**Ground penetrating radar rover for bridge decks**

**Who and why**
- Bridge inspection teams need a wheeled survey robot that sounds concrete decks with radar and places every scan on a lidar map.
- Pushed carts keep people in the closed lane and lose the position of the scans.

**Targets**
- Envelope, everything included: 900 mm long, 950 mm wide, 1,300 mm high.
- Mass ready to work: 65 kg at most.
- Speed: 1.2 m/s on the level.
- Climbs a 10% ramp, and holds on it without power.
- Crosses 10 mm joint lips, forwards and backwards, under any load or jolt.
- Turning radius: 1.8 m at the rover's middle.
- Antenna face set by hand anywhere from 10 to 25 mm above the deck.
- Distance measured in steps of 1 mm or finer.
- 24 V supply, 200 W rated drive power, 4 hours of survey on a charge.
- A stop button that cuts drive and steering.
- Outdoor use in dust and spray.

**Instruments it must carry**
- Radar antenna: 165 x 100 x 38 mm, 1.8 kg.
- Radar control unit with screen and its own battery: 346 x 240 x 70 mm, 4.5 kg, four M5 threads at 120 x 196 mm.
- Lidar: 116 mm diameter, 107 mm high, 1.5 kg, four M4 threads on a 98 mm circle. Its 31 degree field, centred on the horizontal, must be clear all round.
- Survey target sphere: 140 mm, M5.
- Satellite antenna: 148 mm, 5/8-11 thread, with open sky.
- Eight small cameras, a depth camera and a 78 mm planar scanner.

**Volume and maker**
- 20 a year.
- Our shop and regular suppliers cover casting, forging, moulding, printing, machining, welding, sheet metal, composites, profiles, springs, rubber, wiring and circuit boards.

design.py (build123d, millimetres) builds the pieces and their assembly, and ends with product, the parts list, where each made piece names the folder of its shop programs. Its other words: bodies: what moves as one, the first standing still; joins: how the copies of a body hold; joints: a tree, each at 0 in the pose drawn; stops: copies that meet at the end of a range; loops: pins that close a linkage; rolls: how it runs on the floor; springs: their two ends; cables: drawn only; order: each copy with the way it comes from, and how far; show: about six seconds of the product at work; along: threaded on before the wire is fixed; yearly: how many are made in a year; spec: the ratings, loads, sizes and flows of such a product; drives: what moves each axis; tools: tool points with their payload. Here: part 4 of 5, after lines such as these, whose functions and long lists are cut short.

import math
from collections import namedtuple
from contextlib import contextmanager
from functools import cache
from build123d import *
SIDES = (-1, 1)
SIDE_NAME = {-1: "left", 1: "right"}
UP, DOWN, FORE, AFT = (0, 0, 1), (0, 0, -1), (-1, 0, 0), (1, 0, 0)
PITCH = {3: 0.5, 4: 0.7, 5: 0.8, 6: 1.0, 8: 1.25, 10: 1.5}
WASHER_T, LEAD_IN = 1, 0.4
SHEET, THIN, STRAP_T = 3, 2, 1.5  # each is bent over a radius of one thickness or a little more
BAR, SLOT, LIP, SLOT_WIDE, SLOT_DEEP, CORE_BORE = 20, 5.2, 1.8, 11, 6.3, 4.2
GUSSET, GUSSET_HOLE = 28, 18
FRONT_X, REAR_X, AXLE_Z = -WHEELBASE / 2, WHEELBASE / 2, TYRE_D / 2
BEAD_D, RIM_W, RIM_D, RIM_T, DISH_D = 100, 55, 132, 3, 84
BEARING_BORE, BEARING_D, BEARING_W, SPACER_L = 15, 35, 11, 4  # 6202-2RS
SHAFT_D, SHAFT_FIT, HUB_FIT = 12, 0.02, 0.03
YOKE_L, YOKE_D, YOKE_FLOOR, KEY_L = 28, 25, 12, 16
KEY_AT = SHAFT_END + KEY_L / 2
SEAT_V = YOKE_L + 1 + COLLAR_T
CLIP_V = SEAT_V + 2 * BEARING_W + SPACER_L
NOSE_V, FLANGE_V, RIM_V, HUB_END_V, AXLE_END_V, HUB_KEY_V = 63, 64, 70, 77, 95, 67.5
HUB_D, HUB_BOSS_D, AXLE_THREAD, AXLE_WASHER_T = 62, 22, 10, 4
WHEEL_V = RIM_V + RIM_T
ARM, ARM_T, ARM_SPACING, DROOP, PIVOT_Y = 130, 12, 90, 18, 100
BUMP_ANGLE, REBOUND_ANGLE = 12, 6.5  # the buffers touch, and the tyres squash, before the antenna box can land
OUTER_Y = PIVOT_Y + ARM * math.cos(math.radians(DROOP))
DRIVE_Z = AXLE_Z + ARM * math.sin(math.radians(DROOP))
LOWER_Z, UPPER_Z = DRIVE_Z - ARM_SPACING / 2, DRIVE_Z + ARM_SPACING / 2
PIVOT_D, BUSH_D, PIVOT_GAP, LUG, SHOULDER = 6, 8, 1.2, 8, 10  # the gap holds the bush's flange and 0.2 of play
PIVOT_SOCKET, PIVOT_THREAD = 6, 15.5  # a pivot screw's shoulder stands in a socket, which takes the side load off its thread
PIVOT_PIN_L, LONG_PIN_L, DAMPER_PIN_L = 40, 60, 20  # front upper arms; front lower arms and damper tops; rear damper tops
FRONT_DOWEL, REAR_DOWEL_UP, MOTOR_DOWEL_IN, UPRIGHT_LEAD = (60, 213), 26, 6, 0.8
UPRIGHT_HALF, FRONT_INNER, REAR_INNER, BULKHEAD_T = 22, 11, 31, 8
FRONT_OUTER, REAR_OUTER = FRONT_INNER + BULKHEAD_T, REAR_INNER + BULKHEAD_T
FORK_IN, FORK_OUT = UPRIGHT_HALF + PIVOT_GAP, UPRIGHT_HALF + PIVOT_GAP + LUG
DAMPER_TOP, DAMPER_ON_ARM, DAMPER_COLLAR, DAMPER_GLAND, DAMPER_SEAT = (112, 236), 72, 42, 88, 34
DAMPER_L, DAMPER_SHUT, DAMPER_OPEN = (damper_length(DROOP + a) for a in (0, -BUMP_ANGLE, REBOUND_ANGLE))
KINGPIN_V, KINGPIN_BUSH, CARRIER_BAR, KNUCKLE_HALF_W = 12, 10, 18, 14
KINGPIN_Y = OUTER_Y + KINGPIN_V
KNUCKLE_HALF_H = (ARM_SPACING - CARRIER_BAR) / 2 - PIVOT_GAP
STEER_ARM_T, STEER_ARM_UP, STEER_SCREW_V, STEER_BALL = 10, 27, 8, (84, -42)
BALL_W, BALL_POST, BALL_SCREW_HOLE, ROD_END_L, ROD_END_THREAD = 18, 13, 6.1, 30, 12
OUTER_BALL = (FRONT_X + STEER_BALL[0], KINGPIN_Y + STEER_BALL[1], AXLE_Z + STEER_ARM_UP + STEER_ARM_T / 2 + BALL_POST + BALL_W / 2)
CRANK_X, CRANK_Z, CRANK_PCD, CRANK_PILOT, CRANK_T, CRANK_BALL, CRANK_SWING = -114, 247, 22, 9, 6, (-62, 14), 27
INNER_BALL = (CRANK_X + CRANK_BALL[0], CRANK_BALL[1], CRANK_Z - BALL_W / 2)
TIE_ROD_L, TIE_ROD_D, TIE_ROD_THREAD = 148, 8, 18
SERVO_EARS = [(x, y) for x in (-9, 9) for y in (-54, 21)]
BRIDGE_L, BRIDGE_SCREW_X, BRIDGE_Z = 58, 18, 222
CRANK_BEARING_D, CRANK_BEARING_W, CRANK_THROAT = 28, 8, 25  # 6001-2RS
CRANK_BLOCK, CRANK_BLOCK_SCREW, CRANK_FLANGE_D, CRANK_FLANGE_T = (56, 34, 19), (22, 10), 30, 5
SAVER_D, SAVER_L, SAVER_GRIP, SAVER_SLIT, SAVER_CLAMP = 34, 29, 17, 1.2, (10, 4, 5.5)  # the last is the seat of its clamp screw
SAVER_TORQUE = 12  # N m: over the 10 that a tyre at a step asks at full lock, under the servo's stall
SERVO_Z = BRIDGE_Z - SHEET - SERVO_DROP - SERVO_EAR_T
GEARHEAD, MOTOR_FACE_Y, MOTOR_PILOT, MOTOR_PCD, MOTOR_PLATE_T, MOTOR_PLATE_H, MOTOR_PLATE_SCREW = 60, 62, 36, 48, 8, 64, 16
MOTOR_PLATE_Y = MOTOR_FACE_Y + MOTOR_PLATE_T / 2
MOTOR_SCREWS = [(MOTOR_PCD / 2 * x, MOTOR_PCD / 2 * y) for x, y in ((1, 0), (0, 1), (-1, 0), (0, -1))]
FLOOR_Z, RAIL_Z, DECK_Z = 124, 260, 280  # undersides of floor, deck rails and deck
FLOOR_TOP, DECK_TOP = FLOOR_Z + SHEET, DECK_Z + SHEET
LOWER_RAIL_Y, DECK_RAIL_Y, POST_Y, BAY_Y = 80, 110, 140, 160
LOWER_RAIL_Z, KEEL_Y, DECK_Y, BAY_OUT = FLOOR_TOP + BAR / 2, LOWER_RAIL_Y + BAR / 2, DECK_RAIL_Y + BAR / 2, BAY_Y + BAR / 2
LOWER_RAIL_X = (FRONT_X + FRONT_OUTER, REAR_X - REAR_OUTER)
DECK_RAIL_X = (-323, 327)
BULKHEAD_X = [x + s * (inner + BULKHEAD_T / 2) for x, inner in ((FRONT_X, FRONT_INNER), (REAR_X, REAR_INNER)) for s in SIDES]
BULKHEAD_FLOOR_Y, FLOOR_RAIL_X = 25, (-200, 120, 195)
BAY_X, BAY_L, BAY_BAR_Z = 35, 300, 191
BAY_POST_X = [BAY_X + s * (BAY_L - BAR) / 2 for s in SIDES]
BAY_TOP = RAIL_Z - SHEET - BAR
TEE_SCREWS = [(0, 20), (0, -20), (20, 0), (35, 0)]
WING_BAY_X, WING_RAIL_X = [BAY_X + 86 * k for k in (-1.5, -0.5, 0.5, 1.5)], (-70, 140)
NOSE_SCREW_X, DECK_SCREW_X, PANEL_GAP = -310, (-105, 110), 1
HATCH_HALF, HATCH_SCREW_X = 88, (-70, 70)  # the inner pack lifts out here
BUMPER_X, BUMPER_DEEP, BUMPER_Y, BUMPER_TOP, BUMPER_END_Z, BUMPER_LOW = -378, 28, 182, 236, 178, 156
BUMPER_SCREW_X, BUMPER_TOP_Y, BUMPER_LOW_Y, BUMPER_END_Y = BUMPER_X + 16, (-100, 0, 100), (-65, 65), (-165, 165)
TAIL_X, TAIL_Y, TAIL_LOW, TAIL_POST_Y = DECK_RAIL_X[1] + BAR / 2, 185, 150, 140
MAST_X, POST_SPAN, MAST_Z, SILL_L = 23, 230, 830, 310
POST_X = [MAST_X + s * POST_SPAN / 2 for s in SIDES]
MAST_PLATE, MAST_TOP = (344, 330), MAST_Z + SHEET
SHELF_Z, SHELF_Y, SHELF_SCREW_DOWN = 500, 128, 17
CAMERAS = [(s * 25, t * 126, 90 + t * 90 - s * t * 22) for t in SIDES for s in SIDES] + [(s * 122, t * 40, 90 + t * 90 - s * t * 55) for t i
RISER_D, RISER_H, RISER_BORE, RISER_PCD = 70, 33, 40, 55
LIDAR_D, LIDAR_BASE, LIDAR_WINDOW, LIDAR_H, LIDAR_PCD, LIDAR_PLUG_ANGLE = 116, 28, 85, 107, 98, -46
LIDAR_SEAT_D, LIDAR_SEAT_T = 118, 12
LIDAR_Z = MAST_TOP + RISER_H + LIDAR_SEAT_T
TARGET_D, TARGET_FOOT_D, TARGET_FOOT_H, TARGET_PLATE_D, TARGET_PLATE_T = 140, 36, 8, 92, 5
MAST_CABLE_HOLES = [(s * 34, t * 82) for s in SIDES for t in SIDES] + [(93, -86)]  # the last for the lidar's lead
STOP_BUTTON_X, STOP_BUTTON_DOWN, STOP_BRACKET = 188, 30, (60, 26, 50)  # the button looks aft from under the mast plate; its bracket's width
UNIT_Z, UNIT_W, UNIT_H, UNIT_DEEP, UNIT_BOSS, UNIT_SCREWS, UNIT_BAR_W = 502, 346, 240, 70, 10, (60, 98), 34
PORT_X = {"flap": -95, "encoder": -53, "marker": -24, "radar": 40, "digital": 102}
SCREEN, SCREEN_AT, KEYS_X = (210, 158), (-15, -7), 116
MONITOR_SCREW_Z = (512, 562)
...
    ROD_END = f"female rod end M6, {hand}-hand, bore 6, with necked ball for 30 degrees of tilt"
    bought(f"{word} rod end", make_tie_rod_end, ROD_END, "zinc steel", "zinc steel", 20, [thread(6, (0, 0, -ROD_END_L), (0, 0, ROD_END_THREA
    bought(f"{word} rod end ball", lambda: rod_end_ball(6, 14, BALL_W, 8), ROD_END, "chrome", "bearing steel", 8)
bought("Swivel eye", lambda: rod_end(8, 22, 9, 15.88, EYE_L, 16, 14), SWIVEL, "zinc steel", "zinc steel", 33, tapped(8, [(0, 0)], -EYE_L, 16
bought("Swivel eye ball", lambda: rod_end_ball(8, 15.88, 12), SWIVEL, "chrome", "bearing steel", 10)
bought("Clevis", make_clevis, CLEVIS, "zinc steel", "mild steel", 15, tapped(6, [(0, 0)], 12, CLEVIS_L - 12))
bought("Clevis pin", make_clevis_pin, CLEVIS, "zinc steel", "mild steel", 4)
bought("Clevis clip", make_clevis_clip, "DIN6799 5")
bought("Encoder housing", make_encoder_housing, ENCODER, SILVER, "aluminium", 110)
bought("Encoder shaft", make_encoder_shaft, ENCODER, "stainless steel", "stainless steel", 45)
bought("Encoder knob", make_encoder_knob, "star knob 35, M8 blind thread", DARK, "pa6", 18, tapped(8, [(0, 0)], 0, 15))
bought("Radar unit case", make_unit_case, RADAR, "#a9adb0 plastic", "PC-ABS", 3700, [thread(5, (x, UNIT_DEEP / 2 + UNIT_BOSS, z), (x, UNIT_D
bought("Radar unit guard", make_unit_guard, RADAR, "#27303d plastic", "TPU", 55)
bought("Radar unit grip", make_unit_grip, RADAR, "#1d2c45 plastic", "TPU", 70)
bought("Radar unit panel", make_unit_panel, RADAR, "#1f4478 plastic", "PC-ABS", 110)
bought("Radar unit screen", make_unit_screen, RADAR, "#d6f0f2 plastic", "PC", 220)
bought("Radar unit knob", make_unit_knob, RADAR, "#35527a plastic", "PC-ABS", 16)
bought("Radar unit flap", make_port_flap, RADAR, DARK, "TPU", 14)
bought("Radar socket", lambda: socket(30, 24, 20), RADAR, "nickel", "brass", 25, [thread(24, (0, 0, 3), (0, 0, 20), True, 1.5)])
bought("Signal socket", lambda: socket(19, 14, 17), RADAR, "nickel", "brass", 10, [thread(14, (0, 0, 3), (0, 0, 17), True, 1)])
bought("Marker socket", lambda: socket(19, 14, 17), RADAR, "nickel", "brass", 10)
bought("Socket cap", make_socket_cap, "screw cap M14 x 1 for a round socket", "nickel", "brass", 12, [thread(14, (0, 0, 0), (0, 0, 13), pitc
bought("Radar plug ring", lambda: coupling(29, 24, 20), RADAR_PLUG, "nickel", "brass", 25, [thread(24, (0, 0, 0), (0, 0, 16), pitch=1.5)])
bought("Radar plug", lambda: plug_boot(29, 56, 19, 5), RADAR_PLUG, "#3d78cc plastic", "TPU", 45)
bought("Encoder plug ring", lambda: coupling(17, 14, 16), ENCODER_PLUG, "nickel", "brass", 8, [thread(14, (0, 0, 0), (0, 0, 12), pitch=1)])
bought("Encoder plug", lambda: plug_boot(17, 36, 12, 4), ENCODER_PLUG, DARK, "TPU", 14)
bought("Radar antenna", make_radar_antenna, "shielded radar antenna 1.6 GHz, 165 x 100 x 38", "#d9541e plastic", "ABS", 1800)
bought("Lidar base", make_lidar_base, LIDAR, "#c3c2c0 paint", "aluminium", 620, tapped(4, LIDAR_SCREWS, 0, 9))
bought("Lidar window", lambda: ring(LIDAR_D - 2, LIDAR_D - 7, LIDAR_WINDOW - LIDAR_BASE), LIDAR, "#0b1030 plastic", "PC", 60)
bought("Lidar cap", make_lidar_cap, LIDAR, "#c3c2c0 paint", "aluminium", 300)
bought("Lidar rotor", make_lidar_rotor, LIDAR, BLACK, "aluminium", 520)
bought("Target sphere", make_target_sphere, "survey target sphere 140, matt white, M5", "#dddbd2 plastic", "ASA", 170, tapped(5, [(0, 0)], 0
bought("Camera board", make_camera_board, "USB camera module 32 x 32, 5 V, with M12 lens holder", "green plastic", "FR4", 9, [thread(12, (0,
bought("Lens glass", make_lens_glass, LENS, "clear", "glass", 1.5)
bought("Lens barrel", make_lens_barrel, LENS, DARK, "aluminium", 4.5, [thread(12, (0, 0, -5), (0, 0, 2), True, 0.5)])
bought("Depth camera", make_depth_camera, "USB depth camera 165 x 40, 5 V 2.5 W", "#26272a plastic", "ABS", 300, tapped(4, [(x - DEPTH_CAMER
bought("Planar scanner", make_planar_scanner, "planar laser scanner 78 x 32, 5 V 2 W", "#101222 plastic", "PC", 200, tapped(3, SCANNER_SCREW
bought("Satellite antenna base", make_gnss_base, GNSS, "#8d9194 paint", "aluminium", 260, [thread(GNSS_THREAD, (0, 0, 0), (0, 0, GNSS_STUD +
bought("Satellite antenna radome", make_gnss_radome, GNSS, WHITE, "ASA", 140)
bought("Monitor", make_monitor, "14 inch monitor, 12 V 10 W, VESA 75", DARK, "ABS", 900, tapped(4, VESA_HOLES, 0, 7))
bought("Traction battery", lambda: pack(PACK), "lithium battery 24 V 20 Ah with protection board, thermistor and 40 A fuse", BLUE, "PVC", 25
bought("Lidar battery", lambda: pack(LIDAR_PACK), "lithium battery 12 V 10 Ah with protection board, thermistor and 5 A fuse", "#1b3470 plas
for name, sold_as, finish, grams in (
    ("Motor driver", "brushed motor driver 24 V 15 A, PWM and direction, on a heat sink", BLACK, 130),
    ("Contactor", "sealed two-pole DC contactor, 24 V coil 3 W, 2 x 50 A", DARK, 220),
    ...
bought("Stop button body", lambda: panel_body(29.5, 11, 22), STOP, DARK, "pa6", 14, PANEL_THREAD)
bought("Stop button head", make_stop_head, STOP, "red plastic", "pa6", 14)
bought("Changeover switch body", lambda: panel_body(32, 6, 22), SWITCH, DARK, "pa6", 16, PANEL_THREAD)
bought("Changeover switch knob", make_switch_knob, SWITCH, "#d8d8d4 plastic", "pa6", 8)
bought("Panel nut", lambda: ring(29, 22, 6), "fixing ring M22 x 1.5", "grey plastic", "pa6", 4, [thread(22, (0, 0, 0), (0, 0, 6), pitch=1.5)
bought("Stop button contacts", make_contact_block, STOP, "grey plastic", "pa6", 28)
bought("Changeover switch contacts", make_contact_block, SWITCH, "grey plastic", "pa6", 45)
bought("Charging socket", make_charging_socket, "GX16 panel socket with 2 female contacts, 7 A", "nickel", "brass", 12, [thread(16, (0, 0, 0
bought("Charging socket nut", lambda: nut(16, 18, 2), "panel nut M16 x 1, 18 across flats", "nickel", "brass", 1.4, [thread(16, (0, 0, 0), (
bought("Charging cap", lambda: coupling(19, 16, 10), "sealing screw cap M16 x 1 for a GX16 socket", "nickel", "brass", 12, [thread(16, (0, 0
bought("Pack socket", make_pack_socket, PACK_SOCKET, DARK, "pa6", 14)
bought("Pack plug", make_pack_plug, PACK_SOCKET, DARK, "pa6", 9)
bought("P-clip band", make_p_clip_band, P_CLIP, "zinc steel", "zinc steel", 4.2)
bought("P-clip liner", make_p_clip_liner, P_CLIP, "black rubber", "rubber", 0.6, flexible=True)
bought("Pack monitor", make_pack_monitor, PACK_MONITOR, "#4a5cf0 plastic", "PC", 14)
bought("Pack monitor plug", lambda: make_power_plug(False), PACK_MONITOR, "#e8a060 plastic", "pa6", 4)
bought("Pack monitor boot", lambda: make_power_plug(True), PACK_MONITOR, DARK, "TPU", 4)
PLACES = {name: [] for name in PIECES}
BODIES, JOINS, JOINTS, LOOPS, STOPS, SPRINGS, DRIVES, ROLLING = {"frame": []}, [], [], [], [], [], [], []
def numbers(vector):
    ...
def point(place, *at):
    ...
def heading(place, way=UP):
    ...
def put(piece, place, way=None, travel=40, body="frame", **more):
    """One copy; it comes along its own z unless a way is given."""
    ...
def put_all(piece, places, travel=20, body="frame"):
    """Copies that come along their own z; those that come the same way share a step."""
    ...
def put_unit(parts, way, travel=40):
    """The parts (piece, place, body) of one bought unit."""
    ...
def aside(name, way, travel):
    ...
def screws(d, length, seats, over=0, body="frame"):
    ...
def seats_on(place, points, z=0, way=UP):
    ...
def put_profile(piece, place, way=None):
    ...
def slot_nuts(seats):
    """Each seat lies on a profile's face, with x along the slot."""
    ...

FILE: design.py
def corner_bracket(place, both=True):
    """Returns the seat of the leg on z = 0."""
    flat, upright = place * facing((GUSSET_HOLE, 0, 0), UP, AFT), place * facing((0, 0, GUSSET_HOLE), AFT, UP)
    seats = slot_nuts([flat, upright] if both else [upright])
    put("Corner bracket", place, heading(place, AFT), 12)
    screws(5, 8, seats, SHEET)
    return flat


def fasten(names, into, kind="press"):
    # Bought bushes and bearings are drawn at their nominal size, without their interference; brass inserts are melted in, not pressed
    JOINS.extend([name, into, kind] for name in names)


def joint(name, kind, on, moves, at, axis, **more):
    JOINTS.append({"name": name, "type": kind, "on": on, "moves": moves, "at": numbers(at), "axis": numbers(axis), **more})


def loop(first, second, at, axis, **more):
    LOOPS.append({"between": [first, second], "at": numbers(at), "axis": numbers(axis), **more})


def corner_of(x, s):
    """y points outward on either side."""
    return Location((x, 0, 0), (0, 0, 90 - 90 * s))


def axle_of(x, s):
    """z points outward along the axle from the plane of the outer pivots, y up."""
    return corner_of(x, s) * Pos(0, OUTER_Y, AXLE_Z) * Rot(-90, 0, 0) * Rot(0, 0, 180)


def arm_of(x, s, z):
    return corner_of(x, s) * Pos(0, PIVOT_Y, z) * Rot(-DROOP, 0, 0)


def corner_name(x, s):
    return f"{'front' if x < 0 else 'rear'} {SIDE_NAME[s]}"


def pivots(place, half_width, u, way=1):
    return [place * facing((t * half_width, u, 0), (t * way, 0, 0)) for t in SIDES]


def pivot_screws(place, half_width, u, body):
    put_all("Pivot screw", pivots(place, half_width - PIVOT_SOCKET, u), 28, body)


def pivot_pin(piece, length, face, shims, body="frame"):
    """A shoulder screw right through, from the face inward, with so many shims under its head and before its nut."""
    shoulder = face * Pos(0, 0, shims[0] * WASHER_T - length)
    back = shoulder * Rot(180, 0, 0)
    put_all("Shim washer", [face] * shims[0], 10, body)
    pin = put(piece, shoulder, travel=length + 14, body=body)
    for k in range(shims[1], 0, -1):
        put("Shim washer", back * Pos(0, 0, -k * WASHER_T), travel=13, body=body)
    put("Washer M5", back, travel=12, body=body)
    put("Lock nut M5", back * Pos(0, 0, WASHER_T), travel=12, body=body)
    return pin


def keyed(place, floor, z):
    return place * facing((0, floor, z), (0, 1, 0), UP)


def shaft_key(place, body, at=KEY_AT):
    put("Shaft key", keyed(place, SHAFT_D / 2 - 2.5, at), travel=8, body=body)


def set_screw(yoke, body):
    put("Set screw, nylon patch", keyed(yoke, SHAFT_D / 2 + 6.5, KEY_AT), travel=8, body=body)


def grommets(sheet, place, holes):
    fasten(put_all("Grommet", seats_on(place, holes, SHEET), 10), sheet, "snap")


def clinch_nuts(sheet, d, seats):
    fasten(put_all(f"Clinch nut M{d}", seats, 6), sheet)


def boxed_units(carrier, z):
    for name, unit in BOXED.items():
        for at in unit.places * (unit.carrier == carrier):
            place = facing((*at, z), DOWN, AFT) if unit.hung else Pos(*at, z + SHEET)
            put(name, place, travel=15)
            screws(4, 8, seats_on(place, boxed_screws(name, (0, 0)), -SHEET, DOWN))


def put_bulkhead(k, way):
    x, front, toward = BULKHEAD_X[k], k < 2, (1, -1)[k % 2]
    with aside(f"bulkhead {k + 1}", way, 30):
        plate = put("Front bulkhead" if front else "Rear bulkhead", facing((x - BULKHEAD_T / 2, 0, FLOOR_TOP), AFT, (0, 1, 0)))
        heights = (UPPER_Z,) if front else (UPPER_Z, LOWER_Z)
        fasten(put_all("Pivot bush", [facing((x + toward * BULKHEAD_T / 2, s * PIVOT_Y, z), (toward, 0, 0)) for s in SIDES for z in heights], 10), plate)
    return plate


def shaft_of(s):
    """From the inner universal joint along the half shaft."""
    return arm_of(REAR_X, s, DRIVE_Z) * Rot(-90, 0, 0) * Rot(0, 0, 90)


def build_gearmotor(s):
    side, out = SIDE_NAME[s], (0, s, 0)
    face, inner = facing((REAR_X, s * MOTOR_FACE_Y, DRIVE_Z), out, AFT), corner_of(REAR_X, s) * Pos(0, PIVOT_Y, DRIVE_Z) * Rot(90, 0, 0)
    output, cross, shaft = f"{side} motor output", f"{side} inner cross", f"{side} half shaft"
    with aside(f"{side} gearmotor", AFT, 240):
        parts = put_unit([(piece, face) for piece in ("Gearhead", "Drive motor", "Motor brake", "Motor encoder")] + [("Motor shaft", inner, output)], out)
        plate = facing(face.position, out, (-s, 0, 0))
        dowels = [plate * facing((t * (REAR_INNER - MOTOR_DOWEL_IN), REAR_DOWEL_UP, MOTOR_PLATE_T / 2), (t, 0, 0)) for t in SIDES]
        carrier = put("Motor plate", plate)
        fasten(put_all("Dowel 4x10", dowels, 10), carrier)
        screws(5, 16, seats_on(face, MOTOR_SCREWS), MOTOR_PLATE_T)
        shaft_key(inner, output)
        put_unit([("Joint yoke", inner, output), ("Joint cross", shaft_of(s), cross), ("Joint yoke", shaft_of(s), shaft)], out, 25)
        set_screw(inner, output)
    joint(f"{side} motor", "hinge", "frame", output, inner.position, (0, 1, 0))
    joint(f"{side} inner cross", "hinge", output, cross, inner.position, AFT, range=[-42, 42])
    joint(f"{side} half shaft", "hinge", cross, shaft, inner.position, heading(shaft_of(s), AFT), range=[-42, 42])
    # The gearmotor turns its own shaft, and the wheel through two universal joints; its ratings stand at the wheel
    DRIVES.append({"joint": f"rear {side} wheel", "by": [parts[0], parts[-1]], "rated": 8, "peak": 20, "speed": 600, "brake": True})


def motor_plate_seats(k, way):
    return [facing((BULKHEAD_X[k] + way[0] * BULKHEAD_T / 2, s * MOTOR_PLATE_Y, DRIVE_Z + t * MOTOR_PLATE_SCREW), way) for s in SIDES for t in SIDES]

def build_keel():
    put_bulkhead(2, AFT)
    for s in SIDES:
        put_profile("Lower rail", facing((LOWER_RAIL_X[0], s * LOWER_RAIL_Y, LOWER_RAIL_Z), AFT, UP), FORE)
    screws(5, 20, [facing((LOWER_RAIL_X[1], s * LOWER_RAIL_Y, LOWER_RAIL_Z), AFT) for s in SIDES], BULKHEAD_T)
    dowels = [facing((FRONT_X + FRONT_OUTER + 1, s * FRONT_DOWEL[0], FRONT_DOWEL[1]), FORE) for s in SIDES]
    plate = put_bulkhead(1, FORE)
    fasten(put_all("Dowel 6x40", dowels, 15), plate)
    put_all("Bulkhead spacer", [facing((FRONT_X + FRONT_INNER, s * LOWER_RAIL_Y, LOWER_RAIL_Z), FORE) for s in SIDES])
    put_bulkhead(0, FORE)
    screws(5, 50, [facing((FRONT_X - FRONT_OUTER, s * LOWER_RAIL_Y, LOWER_RAIL_Z), FORE) for s in SIDES])
    for s in SIDES:
        build_gearmotor(s)
    screws(5, 16, motor_plate_seats(2, FORE))
    put_bulkhead(3, AFT)
    screws(5, 16, motor_plate_seats(3, AFT))


def wheel_of(x, s):
    return axle_of(x, s) * Rot(0, 0, -20 * (x < 0))


def build_hub(x, s, piece, body):
    """Bearings, stub axle and hub in an upright or knuckle."""
    axle, turning, wheel = axle_of(x, s), wheel_of(x, s), corner_name(x, s) + " wheel"
    housing, inner_rings = put(piece, axle, body=body), []
    for v in (SEAT_V, CLIP_V - BEARING_W):
        outer, inner = put_unit([("Bearing outer ring", axle * Pos(0, 0, v), body), ("Bearing inner ring", axle * Pos(0, 0, v), wheel)], heading(axle))
        fasten([outer], housing)
        inner_rings.append(inner)
        if v == SEAT_V:
            put("Bearing spacer", axle * Pos(0, 0, v + BEARING_W), body=wheel)
            put("Outer spacer", axle * Pos(0, 0, v + BEARING_W), body=body)
    JOINS.append([put("Circlip", axle * Pos(0, 0, CLIP_V), travel=8, body=body), housing, "snap"])
    with aside(wheel + " axle", -heading(axle), 95):
        fasten(inner_rings, put("Stub axle", turning, body=wheel))
        if x == REAR_X:
            shaft_key(axle, wheel)
    put("Hub key", keyed(turning, BEARING_BORE / 2 - 3, HUB_KEY_V), travel=8, body=wheel)
    put("Wheel hub", turning, body=wheel)
    put("Axle washer", turning * Pos(0, 0, HUB_END_V), body=wheel)
    put("Axle nut", turning * Pos(0, 0, HUB_END_V + AXLE_WASHER_T), body=wheel)
    joint(wheel, "hinge", body, wheel, point(axle, 0, 0, WHEEL_V), (0, 1, 0))
    return housing


def put_arm(x, s, piece, z, way, body):
    place = arm_of(x, s, z)
    with aside(body, heading(place, way), 60):
        link = put(piece, place, body=body)
        bushes = pivots(place, FORK_IN, ARM, -1) + pivots(place, STRADDLE, 0, -1) * (piece == "Front lower arm")
        fasten(put_all("Pivot bush", bushes, 10, body), link)
    return place


def put_dampers(x, s, half_width):
    name, corner, lower = corner_name(x, s), corner_of(x, s), arm_of(x, s, LOWER_Z)
    for t, word in zip(SIDES, ("first", "second")):
        out, damper = heading(corner, (t, 0, 0)), f"{name} {word} damper"
        top, foot = point(corner, t * (half_width + SHOULDER / 2), *DAMPER_TOP), point(lower, t * (half_width + SHOULDER / 2), DAMPER_ON_ARM, 0)
        down, up = facing(top, foot - top, out), facing(foot, top - foot, out)
        with aside(damper, out, 30):
            case, plunger = put_unit([("Damper body", down, damper), ("Damper rod", up, damper + " rod")], out)
            spring = put("Front spring" if x == FRONT_X else "Rear spring", down * Pos(0, 0, DAMPER_COLLAR), travel=115, body=damper)
            put("Damper seat", up, -out, 20, damper + " rod")
        if x == REAR_X:
            pivot_pin("Damper pin", DAMPER_PIN_L, facing(top + out * SHOULDER / 2, out), (0, 2))
        joint(damper + " swing", "hinge", "frame", damper, top, (s, 0, 0), range=[-5, 7])
        joint(damper, "slide", damper, damper + " rod", foot, heading(up), range=[round(DAMPER_L - DAMPER_OPEN, 2), round(DAMPER_L - DAMPER_SHUT, 2)])
        loop(damper + " rod", f"{name} lower arm", foot, AFT)
        SPRINGS.append({"copy": spring, "from": [damper, numbers(point(down, 0, 0, DAMPER_COLLAR))], "to": [damper + " rod", numbers(point(up, 0, 0, DAMPER_SEAT))]})
    if x == FRONT_X:
        pivot_pin("Long pivot pin", LONG_PIN_L, facing((x - half_width - SHOULDER, s * DAMPER_TOP[0], DAMPER_TOP[1]), FORE), (1, 1))
    pivot_screws(lower, half_width, DAMPER_ON_ARM, f"{name} lower arm")
    STOPS.extend({"joint": f"{name} suspension", "at": at, "between": [plunger, case]} for at in (-REBOUND_ANGLE, BUMP_ANGLE))


def link_arms(x, s):
    name, lower, upper = corner_name(x, s), arm_of(x, s, LOWER_Z), arm_of(x, s, UPPER_Z)
    travel = [-REBOUND_ANGLE, BUMP_ANGLE]
    joint(f"{name} suspension", "hinge", "frame", f"{name} lower arm", lower.position, (s, 0, 0), range=travel, holds_by="load")
    joint(f"{name} upper arm", "hinge", "frame", f"{name} upper arm", upper.position, (s, 0, 0), range=travel)
    joint(f"{name} upright", "hinge", f"{name} lower arm", f"{name} upright", point(lower, 0, ARM, 0), (-s, 0, 0), range=travel)
    loop(f"{name} upper arm", f"{name} upright", point(upper, 0, ARM, 0), AFT)


def build_rear_corner(s):
    name, side, shaft, axle = corner_name(REAR_X, s), SIDE_NAME[s], shaft_of(s), axle_of(REAR_X, s)
    upright, wheel, half, cross = f"{name} upright", f"{name} wheel", f"{side} half shaft", f"{side} outer cross"
    far = shaft * Pos(0, 0, ARM) * Rot(0, 180, 0)
    link_arms(REAR_X, s)
    with aside(half, heading(shaft), 25):
        put("Half shaft", shaft, body=half)
        for place in (shaft, far):
            shaft_key(place, half)
    put_unit([("Joint yoke", far, half), ("Joint cross", far, cross), ("Joint yoke", axle, wheel)], heading(shaft), 25)
    for place in (shaft, far):
        set_screw(place, half)
    with aside(f"{name} hub", heading(axle), 45):
        build_hub(REAR_X, s, "Rear upright", upright)
    for piece, z, way, body in (("Rear lower arm", LOWER_Z, DOWN, f"{name} lower arm"), ("Rear upper arm", UPPER_Z, UP, f"{name} upper arm")):
        place = put_arm(REAR_X, s, piece, z, (0, 0, way[2]), body)
        pivot_screws(place, REAR_ROOT, 0, body)
        pivot_screws(place, UPRIGHT_HALF, ARM, upright)
    put_dampers(REAR_X, s, REAR_OUTER)
    joint(cross, "hinge", half, cross, far.position, heading(shaft, AFT), range=[-42, 42])
    for t in SIDES:
        loop(cross, wheel, point(axle, t * (YOKE_D / 2 - 2.5), 0, 0), AFT)  # the cross's two pins in the outer yoke


def build_front_corner(s):
    name, axle = corner_name(FRONT_X, s), axle_of(FRONT_X, s)
    upright, knuckle = f"{name} upright", f"{name} knuckle"
    link_arms(FRONT_X, s)
    joint(f"{name} kingpin", "hinge", upright, knuckle, point(axle, 0, 0, KINGPIN_V), (0, 0, -s), range=[-18, 26])
    lower = put_arm(FRONT_X, s, "Front lower arm", LOWER_Z, (0, 1, 0), f"{name} lower arm")
    pivot_pin("Long pivot pin", LONG_PIN_L, facing(lower.position - Vector(STRADDLE_OUT, 0, 0), FORE), (1, 1))
    upper = put_arm(FRONT_X, s, "Front upper arm", UPPER_Z, (0, 1, 0), f"{name} upper arm")
    pin = pivot_pin("Pivot pin", PIVOT_PIN_L, facing(upper.position - Vector(FRONT_OUTER, 0, 0), FORE), (1, 0), f"{name} upper arm")
    fasten([pin], BODIES[f"{name} upper arm"][0], "glue")  # a removable retaining compound makes it turn in the bushes
    with aside(upright, heading(axle), 70):
        carrier = put("Knuckle carrier", axle, body=upright)
        fasten(put_all("Kingpin bush", [axle * facing((0, t * (CARRIER_HALF_H - CARRIER_BAR), KINGPIN_V), (0, -t, 0)) for t in SIDES], 12, upright), carrier)
        with aside(knuckle, heading(axle), 40):
            build_hub(FRONT_X, s, "Knuckle", knuckle)
            put("Steering arm", Location((FRONT_X, s * KINGPIN_Y, AXLE_Z + STEER_ARM_UP), (90 - 90 * s, 0, 0)), AFT, 20, knuckle)
            screws(5, 55, [facing((FRONT_X - UPRIGHT_HALF, s * KINGPIN_Y + t * STEER_SCREW_V, AXLE_Z + STEER_ARM_UP), FORE) for t in SIDES], body=knuckle)
        put_all("Kingpin screw", [axle * facing((0, t * KNUCKLE_HALF_H, KINGPIN_V), (0, t, 0)) for t in SIDES], 34, knuckle)
    for place in (lower, upper):
        pivot_screws(place, UPRIGHT_HALF, ARM, upright)
    put_dampers(FRONT_X, s, FRONT_OUTER)


def build_steering_drive():
    """Crank spindle, saver and servo on the bridge; the saver's two screws face forward."""
    body, bridge, servo = "steering crank", Pos(CRANK_X, 0, BRIDGE_Z), Pos(CRANK_X, 0, SERVO_Z)
    spindle, saver = (bridge * Location((0, 0, -down), (0, 0, 90)) for down in (SAVER_GRIP, SAVER_L))
    put("Servo bridge", bridge * Pos(0, 0, -SHEET))
    with aside("crank bearing", UP, 30):
        housing, inner_rings = put("Crank block", bridge * facing((0, 0, CRANK_BLOCK[2]), DOWN, AFT)), []
        for place in (bridge * Pos(0, 0, CRANK_BEARING_W), bridge):
            outer, inner = put_unit([("Crank bearing outer ring", place), ("Crank bearing inner ring", place, body)], DOWN, 20)
            fasten([outer], housing)
            inner_rings.append(inner)
        fasten(inner_rings, put("Crank spindle", spindle, travel=45, body=body))
        shaft_key(spindle, body, KEY_L / 2)
    screws(4, 12, seats_on(bridge, CRANK_BLOCK_SCREWS, -SHEET, DOWN))
    coupling = put("Servo saver", saver, DOWN, 25, body)
    put_all("Servo standoff", seats_on(bridge, SERVO_EARS, -SHEET, DOWN))
    screws(4, 12, seats_on(bridge, SERVO_EARS))
    parts = put_unit([("Servo case", servo), ("Servo shaft", servo * Rot(0, 0, 90), body)], DOWN, 30)
    screws(4, 12, seats_on(servo, SERVO_EARS, way=DOWN))
    put("Set screw, nylon patch", keyed(saver, SHAFT_D / 2 + 6.5, SAVER_KEY_AT), travel=18, body=body)
    put(screw_name(4, 12), saver * facing(SAVER_CLAMP, (0, 1, 0)), travel=25, body=body)
    fasten([coupling], parts[1], "clamp")
    return parts


def build_steering():
    crank = Pos(CRANK_X, 0, CRANK_Z)
    seats = slot_nuts([facing((CRANK_X + t * BRIDGE_SCREW_X, s * KEEL_Y, LOWER_RAIL_Z), (0, s, 0), AFT) for s in SIDES for t in SIDES])
    with aside("servo", UP, 40):
        parts = build_steering_drive()
    screws(5, 8, seats, SHEET)
    joint("steering", "hinge", "frame", "steering crank", crank.position, UP, range=[-CRANK_SWING, CRANK_SWING])
    DRIVES.append({"joint": "steering", "by": parts, "rated": 6, "peak": SAVER_TORQUE, "speed": 90})
    balls = {s: [Vector(x, s * y, z) for x, y, z in (INNER_BALL, OUTER_BALL)] for s in SIDES}
    for s in SIDES:
        put("Ball post", Pos(balls[s][1]) * Pos(0, 0, -BALL_W / 2 - BALL_POST), body=f"front {SIDE_NAME[s]} knuckle")
    with aside("steering linkage", UP, 40):
        put("Steering crank", crank, body="steering crank")
        for s, (inner, outer) in balls.items():
            body, knuckle, way = f"{SIDE_NAME[s]} tie rod", f"front {SIDE_NAME[s]} knuckle", (inner - outer).normalized()
            with aside(body, DOWN, 30):
                put("Tie rod", facing((inner + outer) / 2 - way * TIE_ROD_L / 2, way), body=body)
                for ball, out, word, jam, holder in ((outer, -way, "Outer", "Jam nut", knuckle), (inner, way, "Inner", "Left hand jam nut", "steering crank")):
                    put(jam, facing(ball - out * (ROD_END_L + 3), out), travel=20, body=body)
                    put_unit([(f"{word} rod end", facing(ball, out, AFT), body), (f"{word} rod end ball", Pos(ball), holder)], out, 15)
            screws(6, 35, [Pos(inner)], BALL_W / 2 + CRANK_T, "steering crank")
            put("Lock nut M6", facing(inner - Vector(0, 0, BALL_W / 2), DOWN), travel=15, body="steering crank")
            joint(body, "ball", "steering crank", body, inner, UP, range={"tilt": [-12, 12], "lean": [-12, 12], "turn": [-35, 35]})
            loop(body, knuckle, outer, UP, type="ball")
    screws(3, 10, seats_on(crank, CRANK_SCREWS), CRANK_T, "steering crank")
    for s in SIDES:
        screws(6, 40, [Pos(balls[s][1])], BALL_W / 2, f"front {SIDE_NAME[s]} knuckle")


def build_bay_side(s):
    y, out = s * BAY_Y, (0, s, 0)
    with aside(f"{SIDE_NAME[s]} bay side", UP, 30):
        put_profile("Bay rail", facing((BAY_X - BAY_L / 2, y, BAY_TOP + BAR / 2), AFT, UP))
        for x, t in zip(BAY_POST_X, (1, -1)):
            put_profile("Bay post", Pos(x, y, FLOOR_TOP), DOWN)
            corner_bracket(facing((x + t * BAR / 2, y, BAY_TOP), DOWN, (t, 0, 0)))
        put_profile("Bay bar", facing((BAY_POST_X[0] + BAR / 2, y, BAY_BAR_Z), AFT, UP), out)
        for x, t in zip(BAY_POST_X, (1, -1)):
            tee = facing((x, s * BAY_OUT, BAY_BAR_Z), out, (t, 0, 0))
            seats = slot_nuts([tee * Location((u, v, 0), (0, 0, 0 if u else 90)) for u, v in TEE_SCREWS])
            put("Tee plate", tee)
            screws(5, 8, seats, SHEET)
    screws(5, 12, seats_on(Pos(0, 0, FLOOR_Z), [(x, y) for x in BAY_POST_X], way=DOWN))


def build_floor():
    under, top = Pos(0, 0, FLOOR_Z), Pos(0, 0, FLOOR_TOP)
    seats = slot_nuts(seats_on(top, left_and_right(FLOOR_RAIL_X, LOWER_RAIL_Y), way=DOWN))
    with aside("floor", DOWN, 180):
        floor = put("Floor", under)
        clinch_nuts(floor, 5, seats_on(under, FLOOR_HOOD_HOLES, way=DOWN))
        grommets(floor, under, [FLOOR_CABLE_HOLE])
        put_all("Stop stud", seats_on(top, STOP_STUDS), STOP_STUD[1] + 2)
        put_all("Lock nut M6", seats_on(under, STOP_STUDS, way=DOWN), STOP_STUD[1])
        boxed_units("floor", FLOOR_Z)
        put_all("Standoff", seats_on(top, FLOOR_BOARD_HOLES))
        screws(3, 10, seats_on(under, FLOOR_BOARD_HOLES, way=DOWN))
        put("Controller board", top * Pos(*BOARD_AT, BOARD_UP))
        screws(3, 6, seats_on(top, FLOOR_BOARD_HOLES), BOARD_UP + BOARD_T)
        for s in SIDES:
            build_bay_side(s)
    screws(5, 8, seats, SHEET)
    screws(5, 10, seats_on(under, FLOOR_SCREWS, way=DOWN))


def bed_pack(place, strip_y, carriers, strip_x=0):
    for strip, carrier in zip(put_all("Pack strip", seats_on(place, left_and_right([strip_x], strip_y))), carriers):
        JOINS.append([strip, carrier, "glue"])
    put("Traction battery", place * Pos(0, 0, STRIP_SQUEEZED), travel=120)


def build_inner_pack():
    rails = Pos(INNER_PACK_X, 0, FLOOR_TOP + BAR)
    seats = slot_nuts(seats_on(rails, left_and_right([t * (PACK[0] / 2 + STRAP_SCREW) for t in SIDES], LOWER_RAIL_Y)))
    bed_pack(rails, LOWER_RAIL_Y, ["Lower rail-1", "Lower rail-2"])
    put_all("Pack clamp", [rails * Rot(0, 0, turn) * Pos(0, CLAMP_Y) for turn in (0, 180)], 120)
    screws(5, 6, seats, STRAP_T)


def put_pack_connector(seat, turn=0):
    holder = seat * Rot(0, 0, turn)
    put_unit([("Pack socket", holder), ("Pack plug", holder)], heading(holder), 15)
    screws(5, 8, slot_nuts([seat]), SHEET)


def build_side_frame(s):
    seats = slot_nuts(seats_on(Pos(0, 0, RAIL_Z - SHEET), [(x, s * BAY_Y) for x in WING_BAY_X]))
    with aside(f"{SIDE_NAME[s]} side frame", UP, 40):
        put_profile("Deck rail", facing((DECK_RAIL_X[0], s * DECK_RAIL_Y, RAIL_Z + BAR / 2), AFT, UP))
        under = slot_nuts(seats_on(Pos(0, 0, RAIL_Z), [(x, s * DECK_RAIL_Y) for x in WING_RAIL_X], way=DOWN))
        put("Wing plate", Location((0, s * DECK_RAIL_Y, RAIL_Z - SHEET * (s > 0)), (90 - 90 * s, 0, 0)), DOWN)
        screws(5, 8, under, SHEET)
        if s > 0:
            put_pack_connector(facing((INNER_SOCKET_X, DECK_RAIL_Y - BAR / 2, DECK_Z - BAR / 2), (0, -1, 0), AFT), 90)
        put_profile("Mast sill", facing((MAST_X - SILL_L / 2, s * POST_Y, RAIL_Z + BAR / 2), AFT, UP), UP)
        for x in POST_X:
            put_profile("Mast post", Pos(x, s * POST_Y, DECK_Z))
        screws(5, 35, seats_on(Pos(0, 0, RAIL_Z), [(x, s * POST_Y) for x in POST_X], way=DOWN), SHEET)
        for x, t in zip(POST_X, (1, -1)):
            corner_bracket(facing((x + t * BAR / 2, s * POST_Y, DECK_Z), UP, (t, 0, 0)))
    screws(5, 8, seats, SHEET)


def panel_switch(name, place, top):
    put_unit([(f"{name} body", place), (f"{name} {top}", place)], heading(place), 30)
    put("Panel nut", place * facing((0, 0, -SHEET), DOWN), travel=25)
    put(f"{name} contacts", place, heading(place, DOWN), 12)


def through_profile(axes):
    """A large washer carries each head across the profile's slot."""
    put_all("Large washer", [axis * Pos(0, 0, BAR / 2) for axis in axes], 8)
    screws(5, 30, axes, BAR / 2 + WASHER_T)


def build_deck():
    rails, top = Pos(0, 0, DECK_Z), Pos(0, 0, DECK_TOP)
    put("Tail rail", facing((TAIL_X, -TAIL_Y, DECK_Z - BAR / 2), (0, 1, 0), AFT), AFT)
    through_profile([facing((TAIL_X, s * DECK_RAIL_Y, DECK_Z - BAR / 2), AFT) for s in SIDES])
    with aside("tail frame", AFT, 30):
        put("Tail bar", facing((TAIL_X, -TAIL_BAR_L / 2, TAIL_LOW + BAR / 2), (0, 1, 0), AFT))
        for s in SIDES:
            put("Tail post", facing((TAIL_X, s * TAIL_POST_Y, TAIL_LOW), UP, (0, 1, 0)), (0, s, 0))
            through_profile([facing((TAIL_X, s * TAIL_POST_Y, TAIL_LOW + BAR / 2), (0, s, 0))])
    seats = slot_nuts(seats_on(rails, left_and_right([NOSE_SCREW_X, *DECK_SCREW_X, *HATCH_SCREW_X], DECK_RAIL_Y)))
    strap_seats = slot_nuts([facing((PACK_X, s * DECK_RAIL_Y, DECK_Z), UP, FORE) for s in SIDES])
    with aside("bumper", FORE, 40):
        bumper = put("Bumper", Pos(BUMPER_X, 0, BUMPER_TOP))
        upper, ends = (seats_on(Pos(BUMPER_SCREW_X, 0, BUMPER_TOP), [(0, y) for y in row]) for row in (BUMPER_TOP_Y, BUMPER_END_Y))
        lower = seats_on(Pos(BUMPER_SCREW_X, 0, BUMPER_LOW), [(0, y) for y in BUMPER_LOW_Y], way=DOWN)
        clinch_nuts(bumper, 5, [seat * facing((0, 0, -THIN), DOWN) for seat in upper + lower + ends])
        put_all("Washer M5", ends, 8)
        screws(5, 6, ends, WASHER_T)
    screws(5, 8, lower, SHEET)
    put("Nose plate", rails)
    screws(5, 8, upper, SHEET)
    with aside("depth camera", UP, 30):
        put("Camera plate", rails)
        put("Depth camera", top * Pos(DEPTH_CAMERA_X, 0))
        screws(4, 8, seats_on(rails, DEPTH_CAMERA_SCREWS, way=DOWN))
    with aside("deck", UP, 620):
        grommets(put("Deck", rails), rails, [DECK_CABLE_HOLE])
        stand = top * Pos(SCANNER_X, 0)
        cap = stand * Pos(0, 0, STAND_H + SCANNER_H)
        put("Scanner stand", stand)
        put("Planar scanner", stand * Pos(0, 0, STAND_H))
        screws(3, 30, seats_on(stand, SCANNER_SCREWS, -SHEET, DOWN))
        with aside("antenna post", UP, 20):
            put("Scanner cap", cap)
            put("Antenna post", cap * Pos(0, 0, SCANNER_CAP_T))
            put("Sunk screw M5x12, nylon patch", cap * facing((0, 0, 0), DOWN))
        screws(3, 10, seats_on(cap, SCANNER_SCREWS), SCANNER_CAP_T)
    with aside("rear deck", UP, 620):
        grommets(put("Rear deck", rails), rails, REAR_CABLE_HOLES)
        boxed_units("rear deck", DECK_Z)
        panel_switch("Changeover switch", top * Pos(*SWITCH_AT), "knob")
        put("Charging socket", rails * Pos(*CHARGE_AT), DOWN, 15)
        put("Charging socket nut", top * Pos(*CHARGE_AT), travel=15)
        put("Charging cap", top * Pos(*CHARGE_AT, 2.5), travel=15)
    with aside("deck hatch", UP, 60):
        put("Deck hatch", rails)
        boxed_units("hatch", DECK_Z)
    with aside("rear shelf", UP, 40):
        shelf = put("Rear shelf", rails)
        clinch_nuts(shelf, 4, seats_on(rails, [(CROSS_STRAP_X, 0)], way=DOWN))
    screws(5, 8, seats, SHEET)
    screws(5, 35, seats_on(top, left_and_right(BULKHEAD_X, DECK_RAIL_Y) + left_and_right([TAIL_X], TAIL_POST_Y)))
    put_pack_connector(facing((PACK_SOCKET_X, -DECK_Y, DECK_Z - BAR / 2), (0, -1, 0), AFT))
    antenna = cap * Pos(0, 0, SCANNER_CAP_T + GNSS_POST_H)
    put_unit([("Satellite antenna base", antenna), ("Satellite antenna radome", antenna * Pos(0, 0, GNSS_RIM))], UP)
    bed_pack(top * Pos(PACK_X, 0), REAR_STRIP_Y, [shelf] * 2, -8)
    put("Cross strap", top * Pos(PACK_X, 0), travel=70)
    screws(4, 8, [top * Pos(CROSS_STRAP_X, 0)], STRAP_T)
    put("Pack strap", top * Pos(PACK_X, 0) * Rot(0, 0, 90), travel=70)
    screws(5, 10, strap_seats, SHEET + STRAP_T)


def strap_lidar_pack(place, plate):
    JOINS.append([put("Pack pad", place * Pos(PAD_OFFSET, 0)), plate, "glue"])
    put("Lidar battery", place * Pos(0, 0, PAD_SQUEEZED))
    put("Lidar pack strap", place * Pos(PAD_OFFSET, 0) * Rot(0, 0, 90), travel=70)
    screws(4, 12, seats_on(place, left_and_right([PAD_OFFSET], LIDAR_STRAP_Y)), STRAP_T)


def post_seats(xs, heights, s):
    return [facing((x, s * (POST_Y + BAR / 2), z), (0, s, 0), UP) for x in xs for z in heights]


UNIT = Pos(MAST_X, -(POST_Y + BAR / 2 + SHEET + UNIT_BOSS + UNIT_DEEP / 2), UNIT_Z)
PORTS = {name: UNIT * Pos(x, 0, UNIT_CROWN) for name, x in PORT_X.items()}
PACK_MONITORS = [facing((POST_X[1], -POST_Y - BAR / 2, 808), (0, -1, 0), AFT), facing((POST_X[1], POST_Y - BAR / 2, 660), (0, -1, 0), AFT)]


def build_mast_fittings():
    seats = slot_nuts([facing((x + t * BAR / 2, s * POST_Y, SHELF_Z - SHELF_SCREW_DOWN), (t, 0, 0), UP) for x, t in zip(POST_X, SIDES) for s in SIDES])
    with aside("mast shelf", UP, 380):
        shelf = put("Mast shelf", Pos(MAST_X, 0, SHELF_Z))
        clinch_nuts(shelf, 4, seats_on(Pos(MAST_X, 0, SHELF_Z), SHELF_NUTS, way=DOWN))
        grommets(shelf, Pos(0, 0, SHELF_Z), SHELF_CABLE_HOLES)
        boxed_units("shelf", SHELF_Z)
        strap_lidar_pack(Pos(*SHELF_PACK_AT, SHELF_Z + SHEET), shelf)
    screws(5, 8, seats, SHEET)
    seats = slot_nuts([seat for s in SIDES for seat in post_seats(POST_X[1:], MONITOR_SCREW_Z, s)])
    with aside("monitor", AFT, 60):
        put("Monitor", MONITOR_PLACE)
        put("Monitor bracket", MONITOR_PLACE, heading(MONITOR_PLACE, DOWN))
        screws(4, 8, seats_on(MONITOR_PLACE, VESA_HOLES, -SHEET, DOWN))
    screws(5, 8, seats, SHEET)
    for z in (UNIT_Z - UNIT_SCREWS[1], UNIT_Z + UNIT_SCREWS[1]):
        seats = slot_nuts(post_seats(POST_X, [z], -1))
        put("Unit bar", facing((MAST_X, -POST_Y - BAR / 2, z), (0, -1, 0), AFT))
        screws(5, 8, seats, SHEET)
    face = UNIT * facing((0, -UNIT_FACE, 0), (0, -1, 0), AFT)
    put_unit([("Radar unit case", UNIT), *[("Radar unit guard", UNIT * Rot(a, 0, c)) for a in (0, 180) for c in (0, 180)], *[("Radar unit grip", UNIT * Rot(0, 0, c)) for c in (0, 180)],
              ("Radar unit panel", face), ("Radar unit screen", face * Pos(*SCREEN_AT)), ("Radar unit knob", face * Pos(KEYS_X, 55, 3)), ("Radar unit flap", PORTS["flap"]),
              ("Radar socket", PORTS["radar"]), ("Marker socket", PORTS["marker"]), *[("Signal socket", PORTS[port]) for port in ("encoder", "digital")]], (0, -1, 0))
    screws(5, 12, [UNIT * facing((x, UNIT_DEEP / 2 + UNIT_BOSS, z), (0, 1, 0)) for x, z in UNIT_BOSSES], SHEET)
    put("Socket cap", PORTS["digital"] * Pos(0, 0, 4))
    put_unit([("Radar plug ring", PORTS["radar"] * Pos(0, 0, 4)), ("Radar plug", PORTS["radar"] * Pos(0, 0, 24))], UP)
    put_unit([("Encoder plug ring", PORTS["encoder"] * Pos(0, 0, 5)), ("Encoder plug", PORTS["encoder"] * Pos(0, 0, 21))], UP)
    for place in PACK_MONITORS:
        seats = slot_nuts([place * Rot(0, 0, 90)])
        put_unit([(piece, place) for piece in ("Pack monitor", "Pack monitor plug", "Pack monitor boot")], heading(place), 15)
        screws(5, 8, seats, SHEET)


MAST_HEAD, LIDAR_PLACE = Pos(MAST_X, 0, MAST_TOP), Pos(MAST_X, 0, LIDAR_Z)

def build_mast_head():
    seats = [corner_bracket(facing((x + t * BAR / 2, s * POST_Y, MAST_Z), DOWN, (t, 0, 0)), False) for x, t in zip(POST_X, SIDES) for s in SIDES]
    with aside("mast head", UP, 90):
        plate = put("Mast plate", Pos(MAST_X, 0, MAST_Z))
        for d, points in MAST_PLATE_NUTS.items():
            clinch_nuts(plate, d, seats_on(MAST_HEAD, points))
        grommets(plate, Pos(MAST_X, 0, MAST_Z), MAST_CABLE_HOLES)
        for k, camera in enumerate(CAMERAS):
            place = MAST_HEAD * camera_place(*camera)
            with aside(f"camera {k + 1}", UP, 20):
                put("Camera housing", place)
                put("Lens seal", place * facing((0, LENS_SEAL_Y, LENS_UP), (0, -1, 0)), travel=8)
                put("Camera board", place, heading(place, (0, 1, 0)), 30)
                with aside(f"camera {k + 1} cover", heading(place, (0, 1, 0)), 20):
                    cover = put("Camera cover", place)
                    fasten([put("Camera gasket", place * facing((0, CAMERA_COVER_Y, 0), (0, -1, 0), AFT), travel=15)], cover, "glue")
                put_all("Camera board screw", [place * facing((x, CAMERA_SCREW_SEAT, z), (0, 1, 0)) for x, z in CAMERA_BOARD_SCREWS], 24)
                lens = place * facing((0, CAMERA_BOARD_Y - 7.5, LENS_UP), (0, -1, 0))
                put_unit([("Lens barrel", lens), ("Lens glass", lens)], heading(lens), 15)
        put_all("Camera screw", seats_on(MAST_HEAD, CAMERA_SCREWS, -SHEET, DOWN), 12)
        riser = put("Lidar riser", MAST_HEAD)
        fasten(put_all("Dowel 4x40", seats_on(MAST_HEAD, RISER_DOWELS, -SHEET), 45), riser)
        with aside("lidar", UP, 20):
            seat = LIDAR_PLACE * Pos(0, 0, -LIDAR_SEAT_T)
            put("Lidar seat", seat)
            base, _, cap, rotor = put_unit([("Lidar base", LIDAR_PLACE), ("Lidar window", LIDAR_PLACE * Pos(0, 0, LIDAR_BASE)), ("Lidar cap", LIDAR_PLACE * Pos(0, 0, LIDAR_WINDOW)),
                                            ("Lidar rotor", LIDAR_PLACE, "lidar rotor")], UP)
            screws(4, 20, seats_on(seat, LIDAR_SCREWS, way=DOWN))
        screws(4, 45, seats_on(MAST_HEAD, circle_of(RISER_PCD, 4, 45), -SHEET, DOWN))
        strap_lidar_pack(facing((HUNG_PACK_X, 0, MAST_Z), DOWN, AFT), plate)
        with aside("stop button", DOWN, 40):
            put("Stop bracket", Pos(STOP_BUTTON_X, 0, MAST_Z))
            panel_switch("Stop button", facing((STOP_BUTTON_X, 0, MAST_Z - STOP_BUTTON_DOWN), AFT, (0, 1, 0)), "head")
        screws(5, 10, seats_on(MAST_HEAD, STOP_BRACKET_NUTS, -SHEET, DOWN), SHEET)
    screws(5, 12, seats_on(MAST_HEAD, left_and_right([-POST_SPAN / 2, POST_SPAN / 2], POST_Y)))
    put_all(screw_name(5, 8), [seat * Pos(0, 0, SHEET) for seat in seats], 100)
    with aside("target", UP, 20):
        top = LIDAR_PLACE * Pos(0, 0, LIDAR_H)
        fasten([put("Target plate", top)], cap, "glue")  # acrylic tape
        put("Target foot", top * Pos(0, 0, TARGET_PLATE_T))
        put("Sunk screw M5x25, nylon patch", top * facing((0, 0, 0), DOWN))
        put("Target sphere", top * Pos(0, 0, TARGET_PLATE_T + TARGET_FOOT_H))
    joint("lidar rotor", "hinge", "frame", "lidar rotor", point(LIDAR_PLACE, 0, 0, 20), UP)
    DRIVES.append({"joint": "lidar rotor", "by": [base, rotor], "rated": 0.02, "peak": 0.05, "speed": 7200})


TRAY = Pos(BOX_X, 0, ANTENNA_GAP)


def build_antenna_float():
    """Two links a side keep the tray level while it rises over whatever lies on the deck."""
    seats = slot_nuts(seats_on(Pos(0, 0, FLOOR_TOP), FLOOR_LINK_HOLES, way=DOWN))
    with aside("link bracket", DOWN, 30):
        bracket = put("Link bracket", facing((BOX_X, 0, FLOOR_Z), DOWN, AFT))
        clinch_nuts(bracket, 5, [facing((BOX_X + LINK_X, s * (LINK_Y - SHEET), z), (0, -s, 0)) for s in SIDES for z in LINK_Z])
    put_all("Washer M5", [seat * Pos(0, 0, 2 * SHEET) for seat in seats], 8)
    screws(5, 12, seats, 2 * SHEET + WASHER_T)
    cheeks = [TRAY * facing((x, s * LINK_Y, z), (0, s, 0)) for s in SIDES for x, z in TRAY_PIVOTS]
    ends = [TRAY * facing((t * (TRAY_HALF - SKID_T), s * TRAY_CLAMP_Y, SKID_SCREW_UP), (t, 0, 0)) for t in SIDES for s in SIDES]
    bosses = seats_on(TRAY, left_and_right([-TRAY_CLAMP_X, TRAY_CLAMP_X], TRAY_CLAMP_Y), TRAY_TOP)
    with aside("antenna tray", DOWN, 120):
        tray = put("Antenna tray", TRAY, body="antenna")
        fasten(put_all("Insert M5", cheeks, 12, "antenna") + put_all("Insert M4", bosses + ends, 12, "antenna"), tray)
        put("Wear skid", TRAY, DOWN, 50, "antenna")
        put_all("Button screw M4x8, nylon patch", [seat * Pos(0, 0, SKID_T) for seat in ends], 10, "antenna")
        put("Radar antenna", TRAY * Pos(0, 0, TRAY_FLOOR), travel=90, body="antenna")
        for s in SIDES:
            put("Antenna clamp", TRAY * Pos(0, s * TRAY_CLAMP_Y, TRAY_TOP), (0, s, 0), 40, "antenna")
        screws(4, 12, bosses, BOX_T, "antenna")
    swing = [0, link_angle(FLOAT_TOP)]  # from the stop as it is set; with the nuts run down, the skid sinks to the ground
    for cheek, (s, word, z) in zip(cheeks, [(s, word, z) for s in SIDES for word, z in zip(("lower", "upper"), LINK_Z)]):
        body, web = f"{SIDE_NAME[s]} {word} link", facing((BOX_X + LINK_X, s * LINK_Y, z), (0, s, 0), (LINK_REACH, 0, -LINK_DROP))
        put("Antenna link", web * Pos(0, 0, LINK_PLAY / 2), travel=15, body=body)
        for seat, carrier in ((web, "frame"), (cheek, "antenna")):
            put("Link sleeve", seat, travel=15, body=carrier)
        screws(5, 16, [web], LINK_SLEEVE_L)
        if cheek is cheeks[0]:
            joint("antenna float", "hinge", "frame", body, web.position, (0, -1, 0), holds_by="load", range=swing)
            joint("antenna level", "hinge", body, "antenna", cheek.position, (0, 1, 0), range=swing)
        else:
            joint(body, "hinge", "frame", body, web.position, (0, -1, 0), range=swing)
            loop(body, "antenna", cheek.position, (0, 1, 0))
    for s, stud_at, seats in zip(SIDES, STOP_STUDS, (cheeks[:2], cheeks[2:])):
        body, rest = f"{SIDE_NAME[s]} stop nut", Pos(*stud_at, STOP_Z)
        with aside(f"{SIDE_NAME[s]} stop lug", DOWN, 40):
            lug = put("Stop lug", TRAY * facing((TRAY_PIVOTS[0][0], s * (LINK_Y + LINK_SLEEVE_L), 0), (0, s, 0), (-s, 0, 0)), body="antenna")
            buffer = put("Stop buffer", rest, DOWN, 10, "antenna")
            fasten([buffer], lug, "glue")
        screws(5, 20, seats, LINK_SLEEVE_L + SHEET, "antenna")
        thumb_nut = put("Stop nut", rest * facing((0, 0, 0), DOWN), travel=25, body=body)
        turns = [stop_setting(gap)[body] for gap in GAP_RANGE]
        joint(body, "screw", "frame", body, rest.position, UP, pitch=PITCH[STOP_STUD[0]], range=turns, after={"antenna float": link_angle(FLOAT_TOP)})
    STOPS.extend({"joint": "antenna float", "at": at, "between": pair} for at, pair in zip(swing, ([buffer, thumb_nut], [tray, "Floor-1"])))


def build_antenna_box():
    """Each side comes off outward between the tyres, and each end fore or aft."""
    ends, cleats = [facing((BOX_X + t * (BOX_L / 2 - BOX_T), 0, 0), (t, 0, 0), (0, t, 0)) for t in SIDES], []
    for s in SIDES:
        hanger = facing((BOX_X, s * BAY_OUT, BAY_BAR_Z), (0, s, 0), (-s, 0, 0))
        seats = slot_nuts(seats_on(hanger, [(x, 0) for x in HANGER_HOLES[1::2]]))
        with aside(f"{SIDE_NAME[s]} box side", (0, s, 0), 230):
            side = put("Box side", Location((BOX_X, 0, BOX_LOW), (0, 0, 90 - 90 * s)))
            for t, end in zip(SIDES, ends):
                cleats.append(end * Pos(s * t * CLEAT_Y, CLEAT_Z))
                cleat = put("Box cleat", cleats[-1], (0, -s, 0), 10)
                fasten([cleat], side, "glue")
                fasten([put("Insert M4", cleats[-1], travel=12)], cleat)
            put("Box hanger", hanger, UP, 25)
        screws(5, 25, seats, HANGER_W)
    put_all("Box end", ends)
    put_all("Button screw M4x12, nylon patch", [cleat * Pos(0, 0, BOX_T) for cleat in cleats], 14)


def build_board_hood():
    """It slides in under the bay bar, over leads that are plugged in already."""
    place = Pos(*BOARD_AT, FLOOR_TOP)
    with aside("board hood", (0, -1, 0), 85):
        hood = put("Board hood", place)
        fasten([put("Hood window", place * Pos(*LAMP_AT, HOOD[2]), travel=8)], hood, "glue")
    put_all("Thumb screw", seats_on(place, HOOD_SCREWS, HOOD_EAR[2]), 14)


def build_wheel(x, s):
    body, turning = corner_name(x, s) + " wheel", wheel_of(x, s)
    middle = turning * Pos(0, 0, WHEEL_V) * Rot(0, 0, 240 if x < 0 else 300)
    with aside(body, heading(turning), 90):
        tyre, _ = put_unit([("Tyre", middle, body), ("Inner tube", middle, body)], UP)
        for flip in (180, 0):
            # The beads slip onto the rim, and the tube's air presses them home
            fasten([tyre], put("Rim half", middle * Rot(flip, 0, 0), travel=60, body=body))
    carries_encoder = x > 0 and s > 0
    put_all("Rim screw, nylon patch", seats_on(turning, WHEEL_SCREW_POINTS[::1 + carries_encoder], RIM_V + 2 * RIM_T), 14, body)
    ROLLING.append([body, tyre])


ENCODER_LEAN = math.atan2(REAR_X - EYE_AT[0], EYE_AT[2] - AXLE_Z)
ENCODER_PLACE = facing(point(axle_of(REAR_X, 1), 0, 0, ENCODER_ARM_V), (0, 1, 0), (-math.cos(ENCODER_LEAN), 0, -math.sin(ENCODER_LEAN)))


def build_encoder():
    wheel, axle, eye = "rear right wheel", axle_of(REAR_X, 1), Vector(EYE_AT)
    adapter, spindle = axle * Pos(0, 0, RIM_V + 2 * RIM_T), axle * Pos(0, 0, SPINDLE_V)
    with aside("encoder adapter", heading(axle), 60):
        printed = put("Encoder adapter", adapter, body=wheel)
        fasten(put_all("Insert M4", seats_on(spindle, SPINDLE_SCREWS), 12, wheel), printed)
        fasten(put_all("Adapter sleeve", seats_on(adapter, WHEEL_SCREW_POINTS[1::2]), 70, wheel), printed, "glue")
    screws(6, 65, seats_on(adapter, WHEEL_SCREW_POINTS[1::2], ADAPTER_GRIP), body=wheel)
    put("Encoder spindle", spindle, body=wheel)
    put_all("Sunk screw M4x20, nylon patch", seats_on(spindle, SPINDLE_SCREWS, SPINDLE_FLANGE_T), 24, wheel)
    with aside("encoder", heading(axle), 60):
        put_unit([("Encoder housing", ENCODER_PLACE * Pos(0, 0, ENCODER_ARM_T), "encoder"), ("Encoder shaft", spindle * Pos(0, 0, SPINDLE_FLANGE_T), wheel)], UP)
        put("Encoder arm", ENCODER_PLACE, -heading(axle), 20, "encoder")
        screws(3, 35, seats_on(ENCODER_PLACE, ENCODER_SCREWS), ENCODER_ARM_T + ENCODER_L, "encoder")
        screws(4, 8, [ENCODER_PLACE * facing((-ENCODER_NECK, y, ENCODER_ARM_T / 2), FORE) for y in ENCODER_EDGE_Y], body="encoder")
    put("Encoder knob", spindle * Pos(0, 0, SPINDLE_FLANGE_T + SPINDLE_L), body=wheel)
    pin, across = point(ENCODER_PLACE, 0, ENCODER_ARM, ENCODER_ARM_T / 2), heading(ENCODER_PLACE, AFT)
    stay = facing(pin, eye - pin, across)
    with aside("encoder rod", heading(stay), 25):
        put("Encoder rod", stay * Pos(0, 0, CLEVIS_L - ENCODER_ROD_IN), body="encoder rod")
        put("Jam nut", stay * Pos(0, 0, CLEVIS_L), -heading(stay), 20, "encoder rod")
        put("Clevis", stay, -heading(stay), 20, "encoder rod")
    head = stay * facing((6, 0, 0), AFT, DOWN) * Rot(0, 0, -90)
    grooved = put("Clevis pin", head, travel=18, body="encoder rod")
    fasten([put("Clevis clip", head * Pos(0, 0, E_CLIP_AT), heading(head, (0, -1, 0)), 10, "encoder rod")], grooved, "snap")
    bracket = facing((POST_X[1], POST_Y + BAR / 2, eye.Z), (0, 1, 0), AFT)
    put_unit([("Swivel eye", facing(eye, AFT, heading(stay).cross(Vector(AFT)))), ("Swivel eye ball", facing(eye, heading(stay)), "encoder eye ball")], heading(stay), 50)
    seats = slot_nuts(post_seats(POST_X[1:], [eye.Z + t * EYE_SCREW_Z for t in SIDES], 1))
    put("Eye bracket", bracket)
    screws(5, 8, seats, SHEET)
    screws(8, 16, [facing(eye, FORE)], EYE_L + SHEET)
    seats = slot_nuts(post_seats(POST_X[1:], [P_CLIP_Z], 1))
    put_unit([(piece, seats[0] * Pos(-P_CLIP_HX, 0)) for piece in ("P-clip band", "P-clip liner")], (0, 1, 0))
    put("Washer M5", seats[0] * Pos(0, 0, P_CLIP_LEGS), travel=8)
    screws(5, 8, seats, P_CLIP_LEGS + WASHER_T)
    joint("distance encoder", "hinge", wheel, "encoder", point(ENCODER_PLACE, 0, 0, ENCODER_ARM_T), (0, 1, 0))
    joint("encoder clevis", "hinge", "encoder", "encoder rod", pin, across, range=[-8, 4])
    joint("encoder rod", "slide", "encoder rod", "encoder eye ball", eye, heading(stay), range=[-22, 10])
    loop("frame", "encoder eye ball", eye, heading(stay), type="ball")


def build_rover():
    build_keel()
    for s in SIDES:
        build_rear_corner(s)
        build_front_corner(s)
    build_inner_pack()
    build_steering()
    build_floor()
    for s in SIDES:
        build_side_frame(s)
    build_deck()
    build_mast_fittings()
    build_mast_head()
    build_antenna_float()
    for x in (FRONT_X, REAR_X):
        for s in SIDES:
            build_wheel(x, s)
    build_encoder()
    build_board_hood()
    build_antenna_box()


build_rover()

def copies(name):
    shape = SHAPES[name]()
    return [place * shape for place in PLACES[name]]


# ---------------------------------------------------------------- cables

# Each line is a whole cable with all its cores, and small plugs are left out
End = namedtuple("End", "body at way plug", defaults=[0])
CABLES = []
RED_WIRE, BLACK_WIRE, BLUE_WIRE, COAX = "red rubber", "black rubber", "#3568b8 rubber", "#c9a58c plastic"
LEAD_OUT, COMPUTER_PLUG = 4, 32  # diameters of straight cable at a socket; the stiff length of a video, network or USB plug


def end(place, at, way, body="frame"):
    return End(body, point(place, *at), heading(place, way))


def on(piece, at, way, copy=0):
    return end(PLACES[piece][copy], at, way)
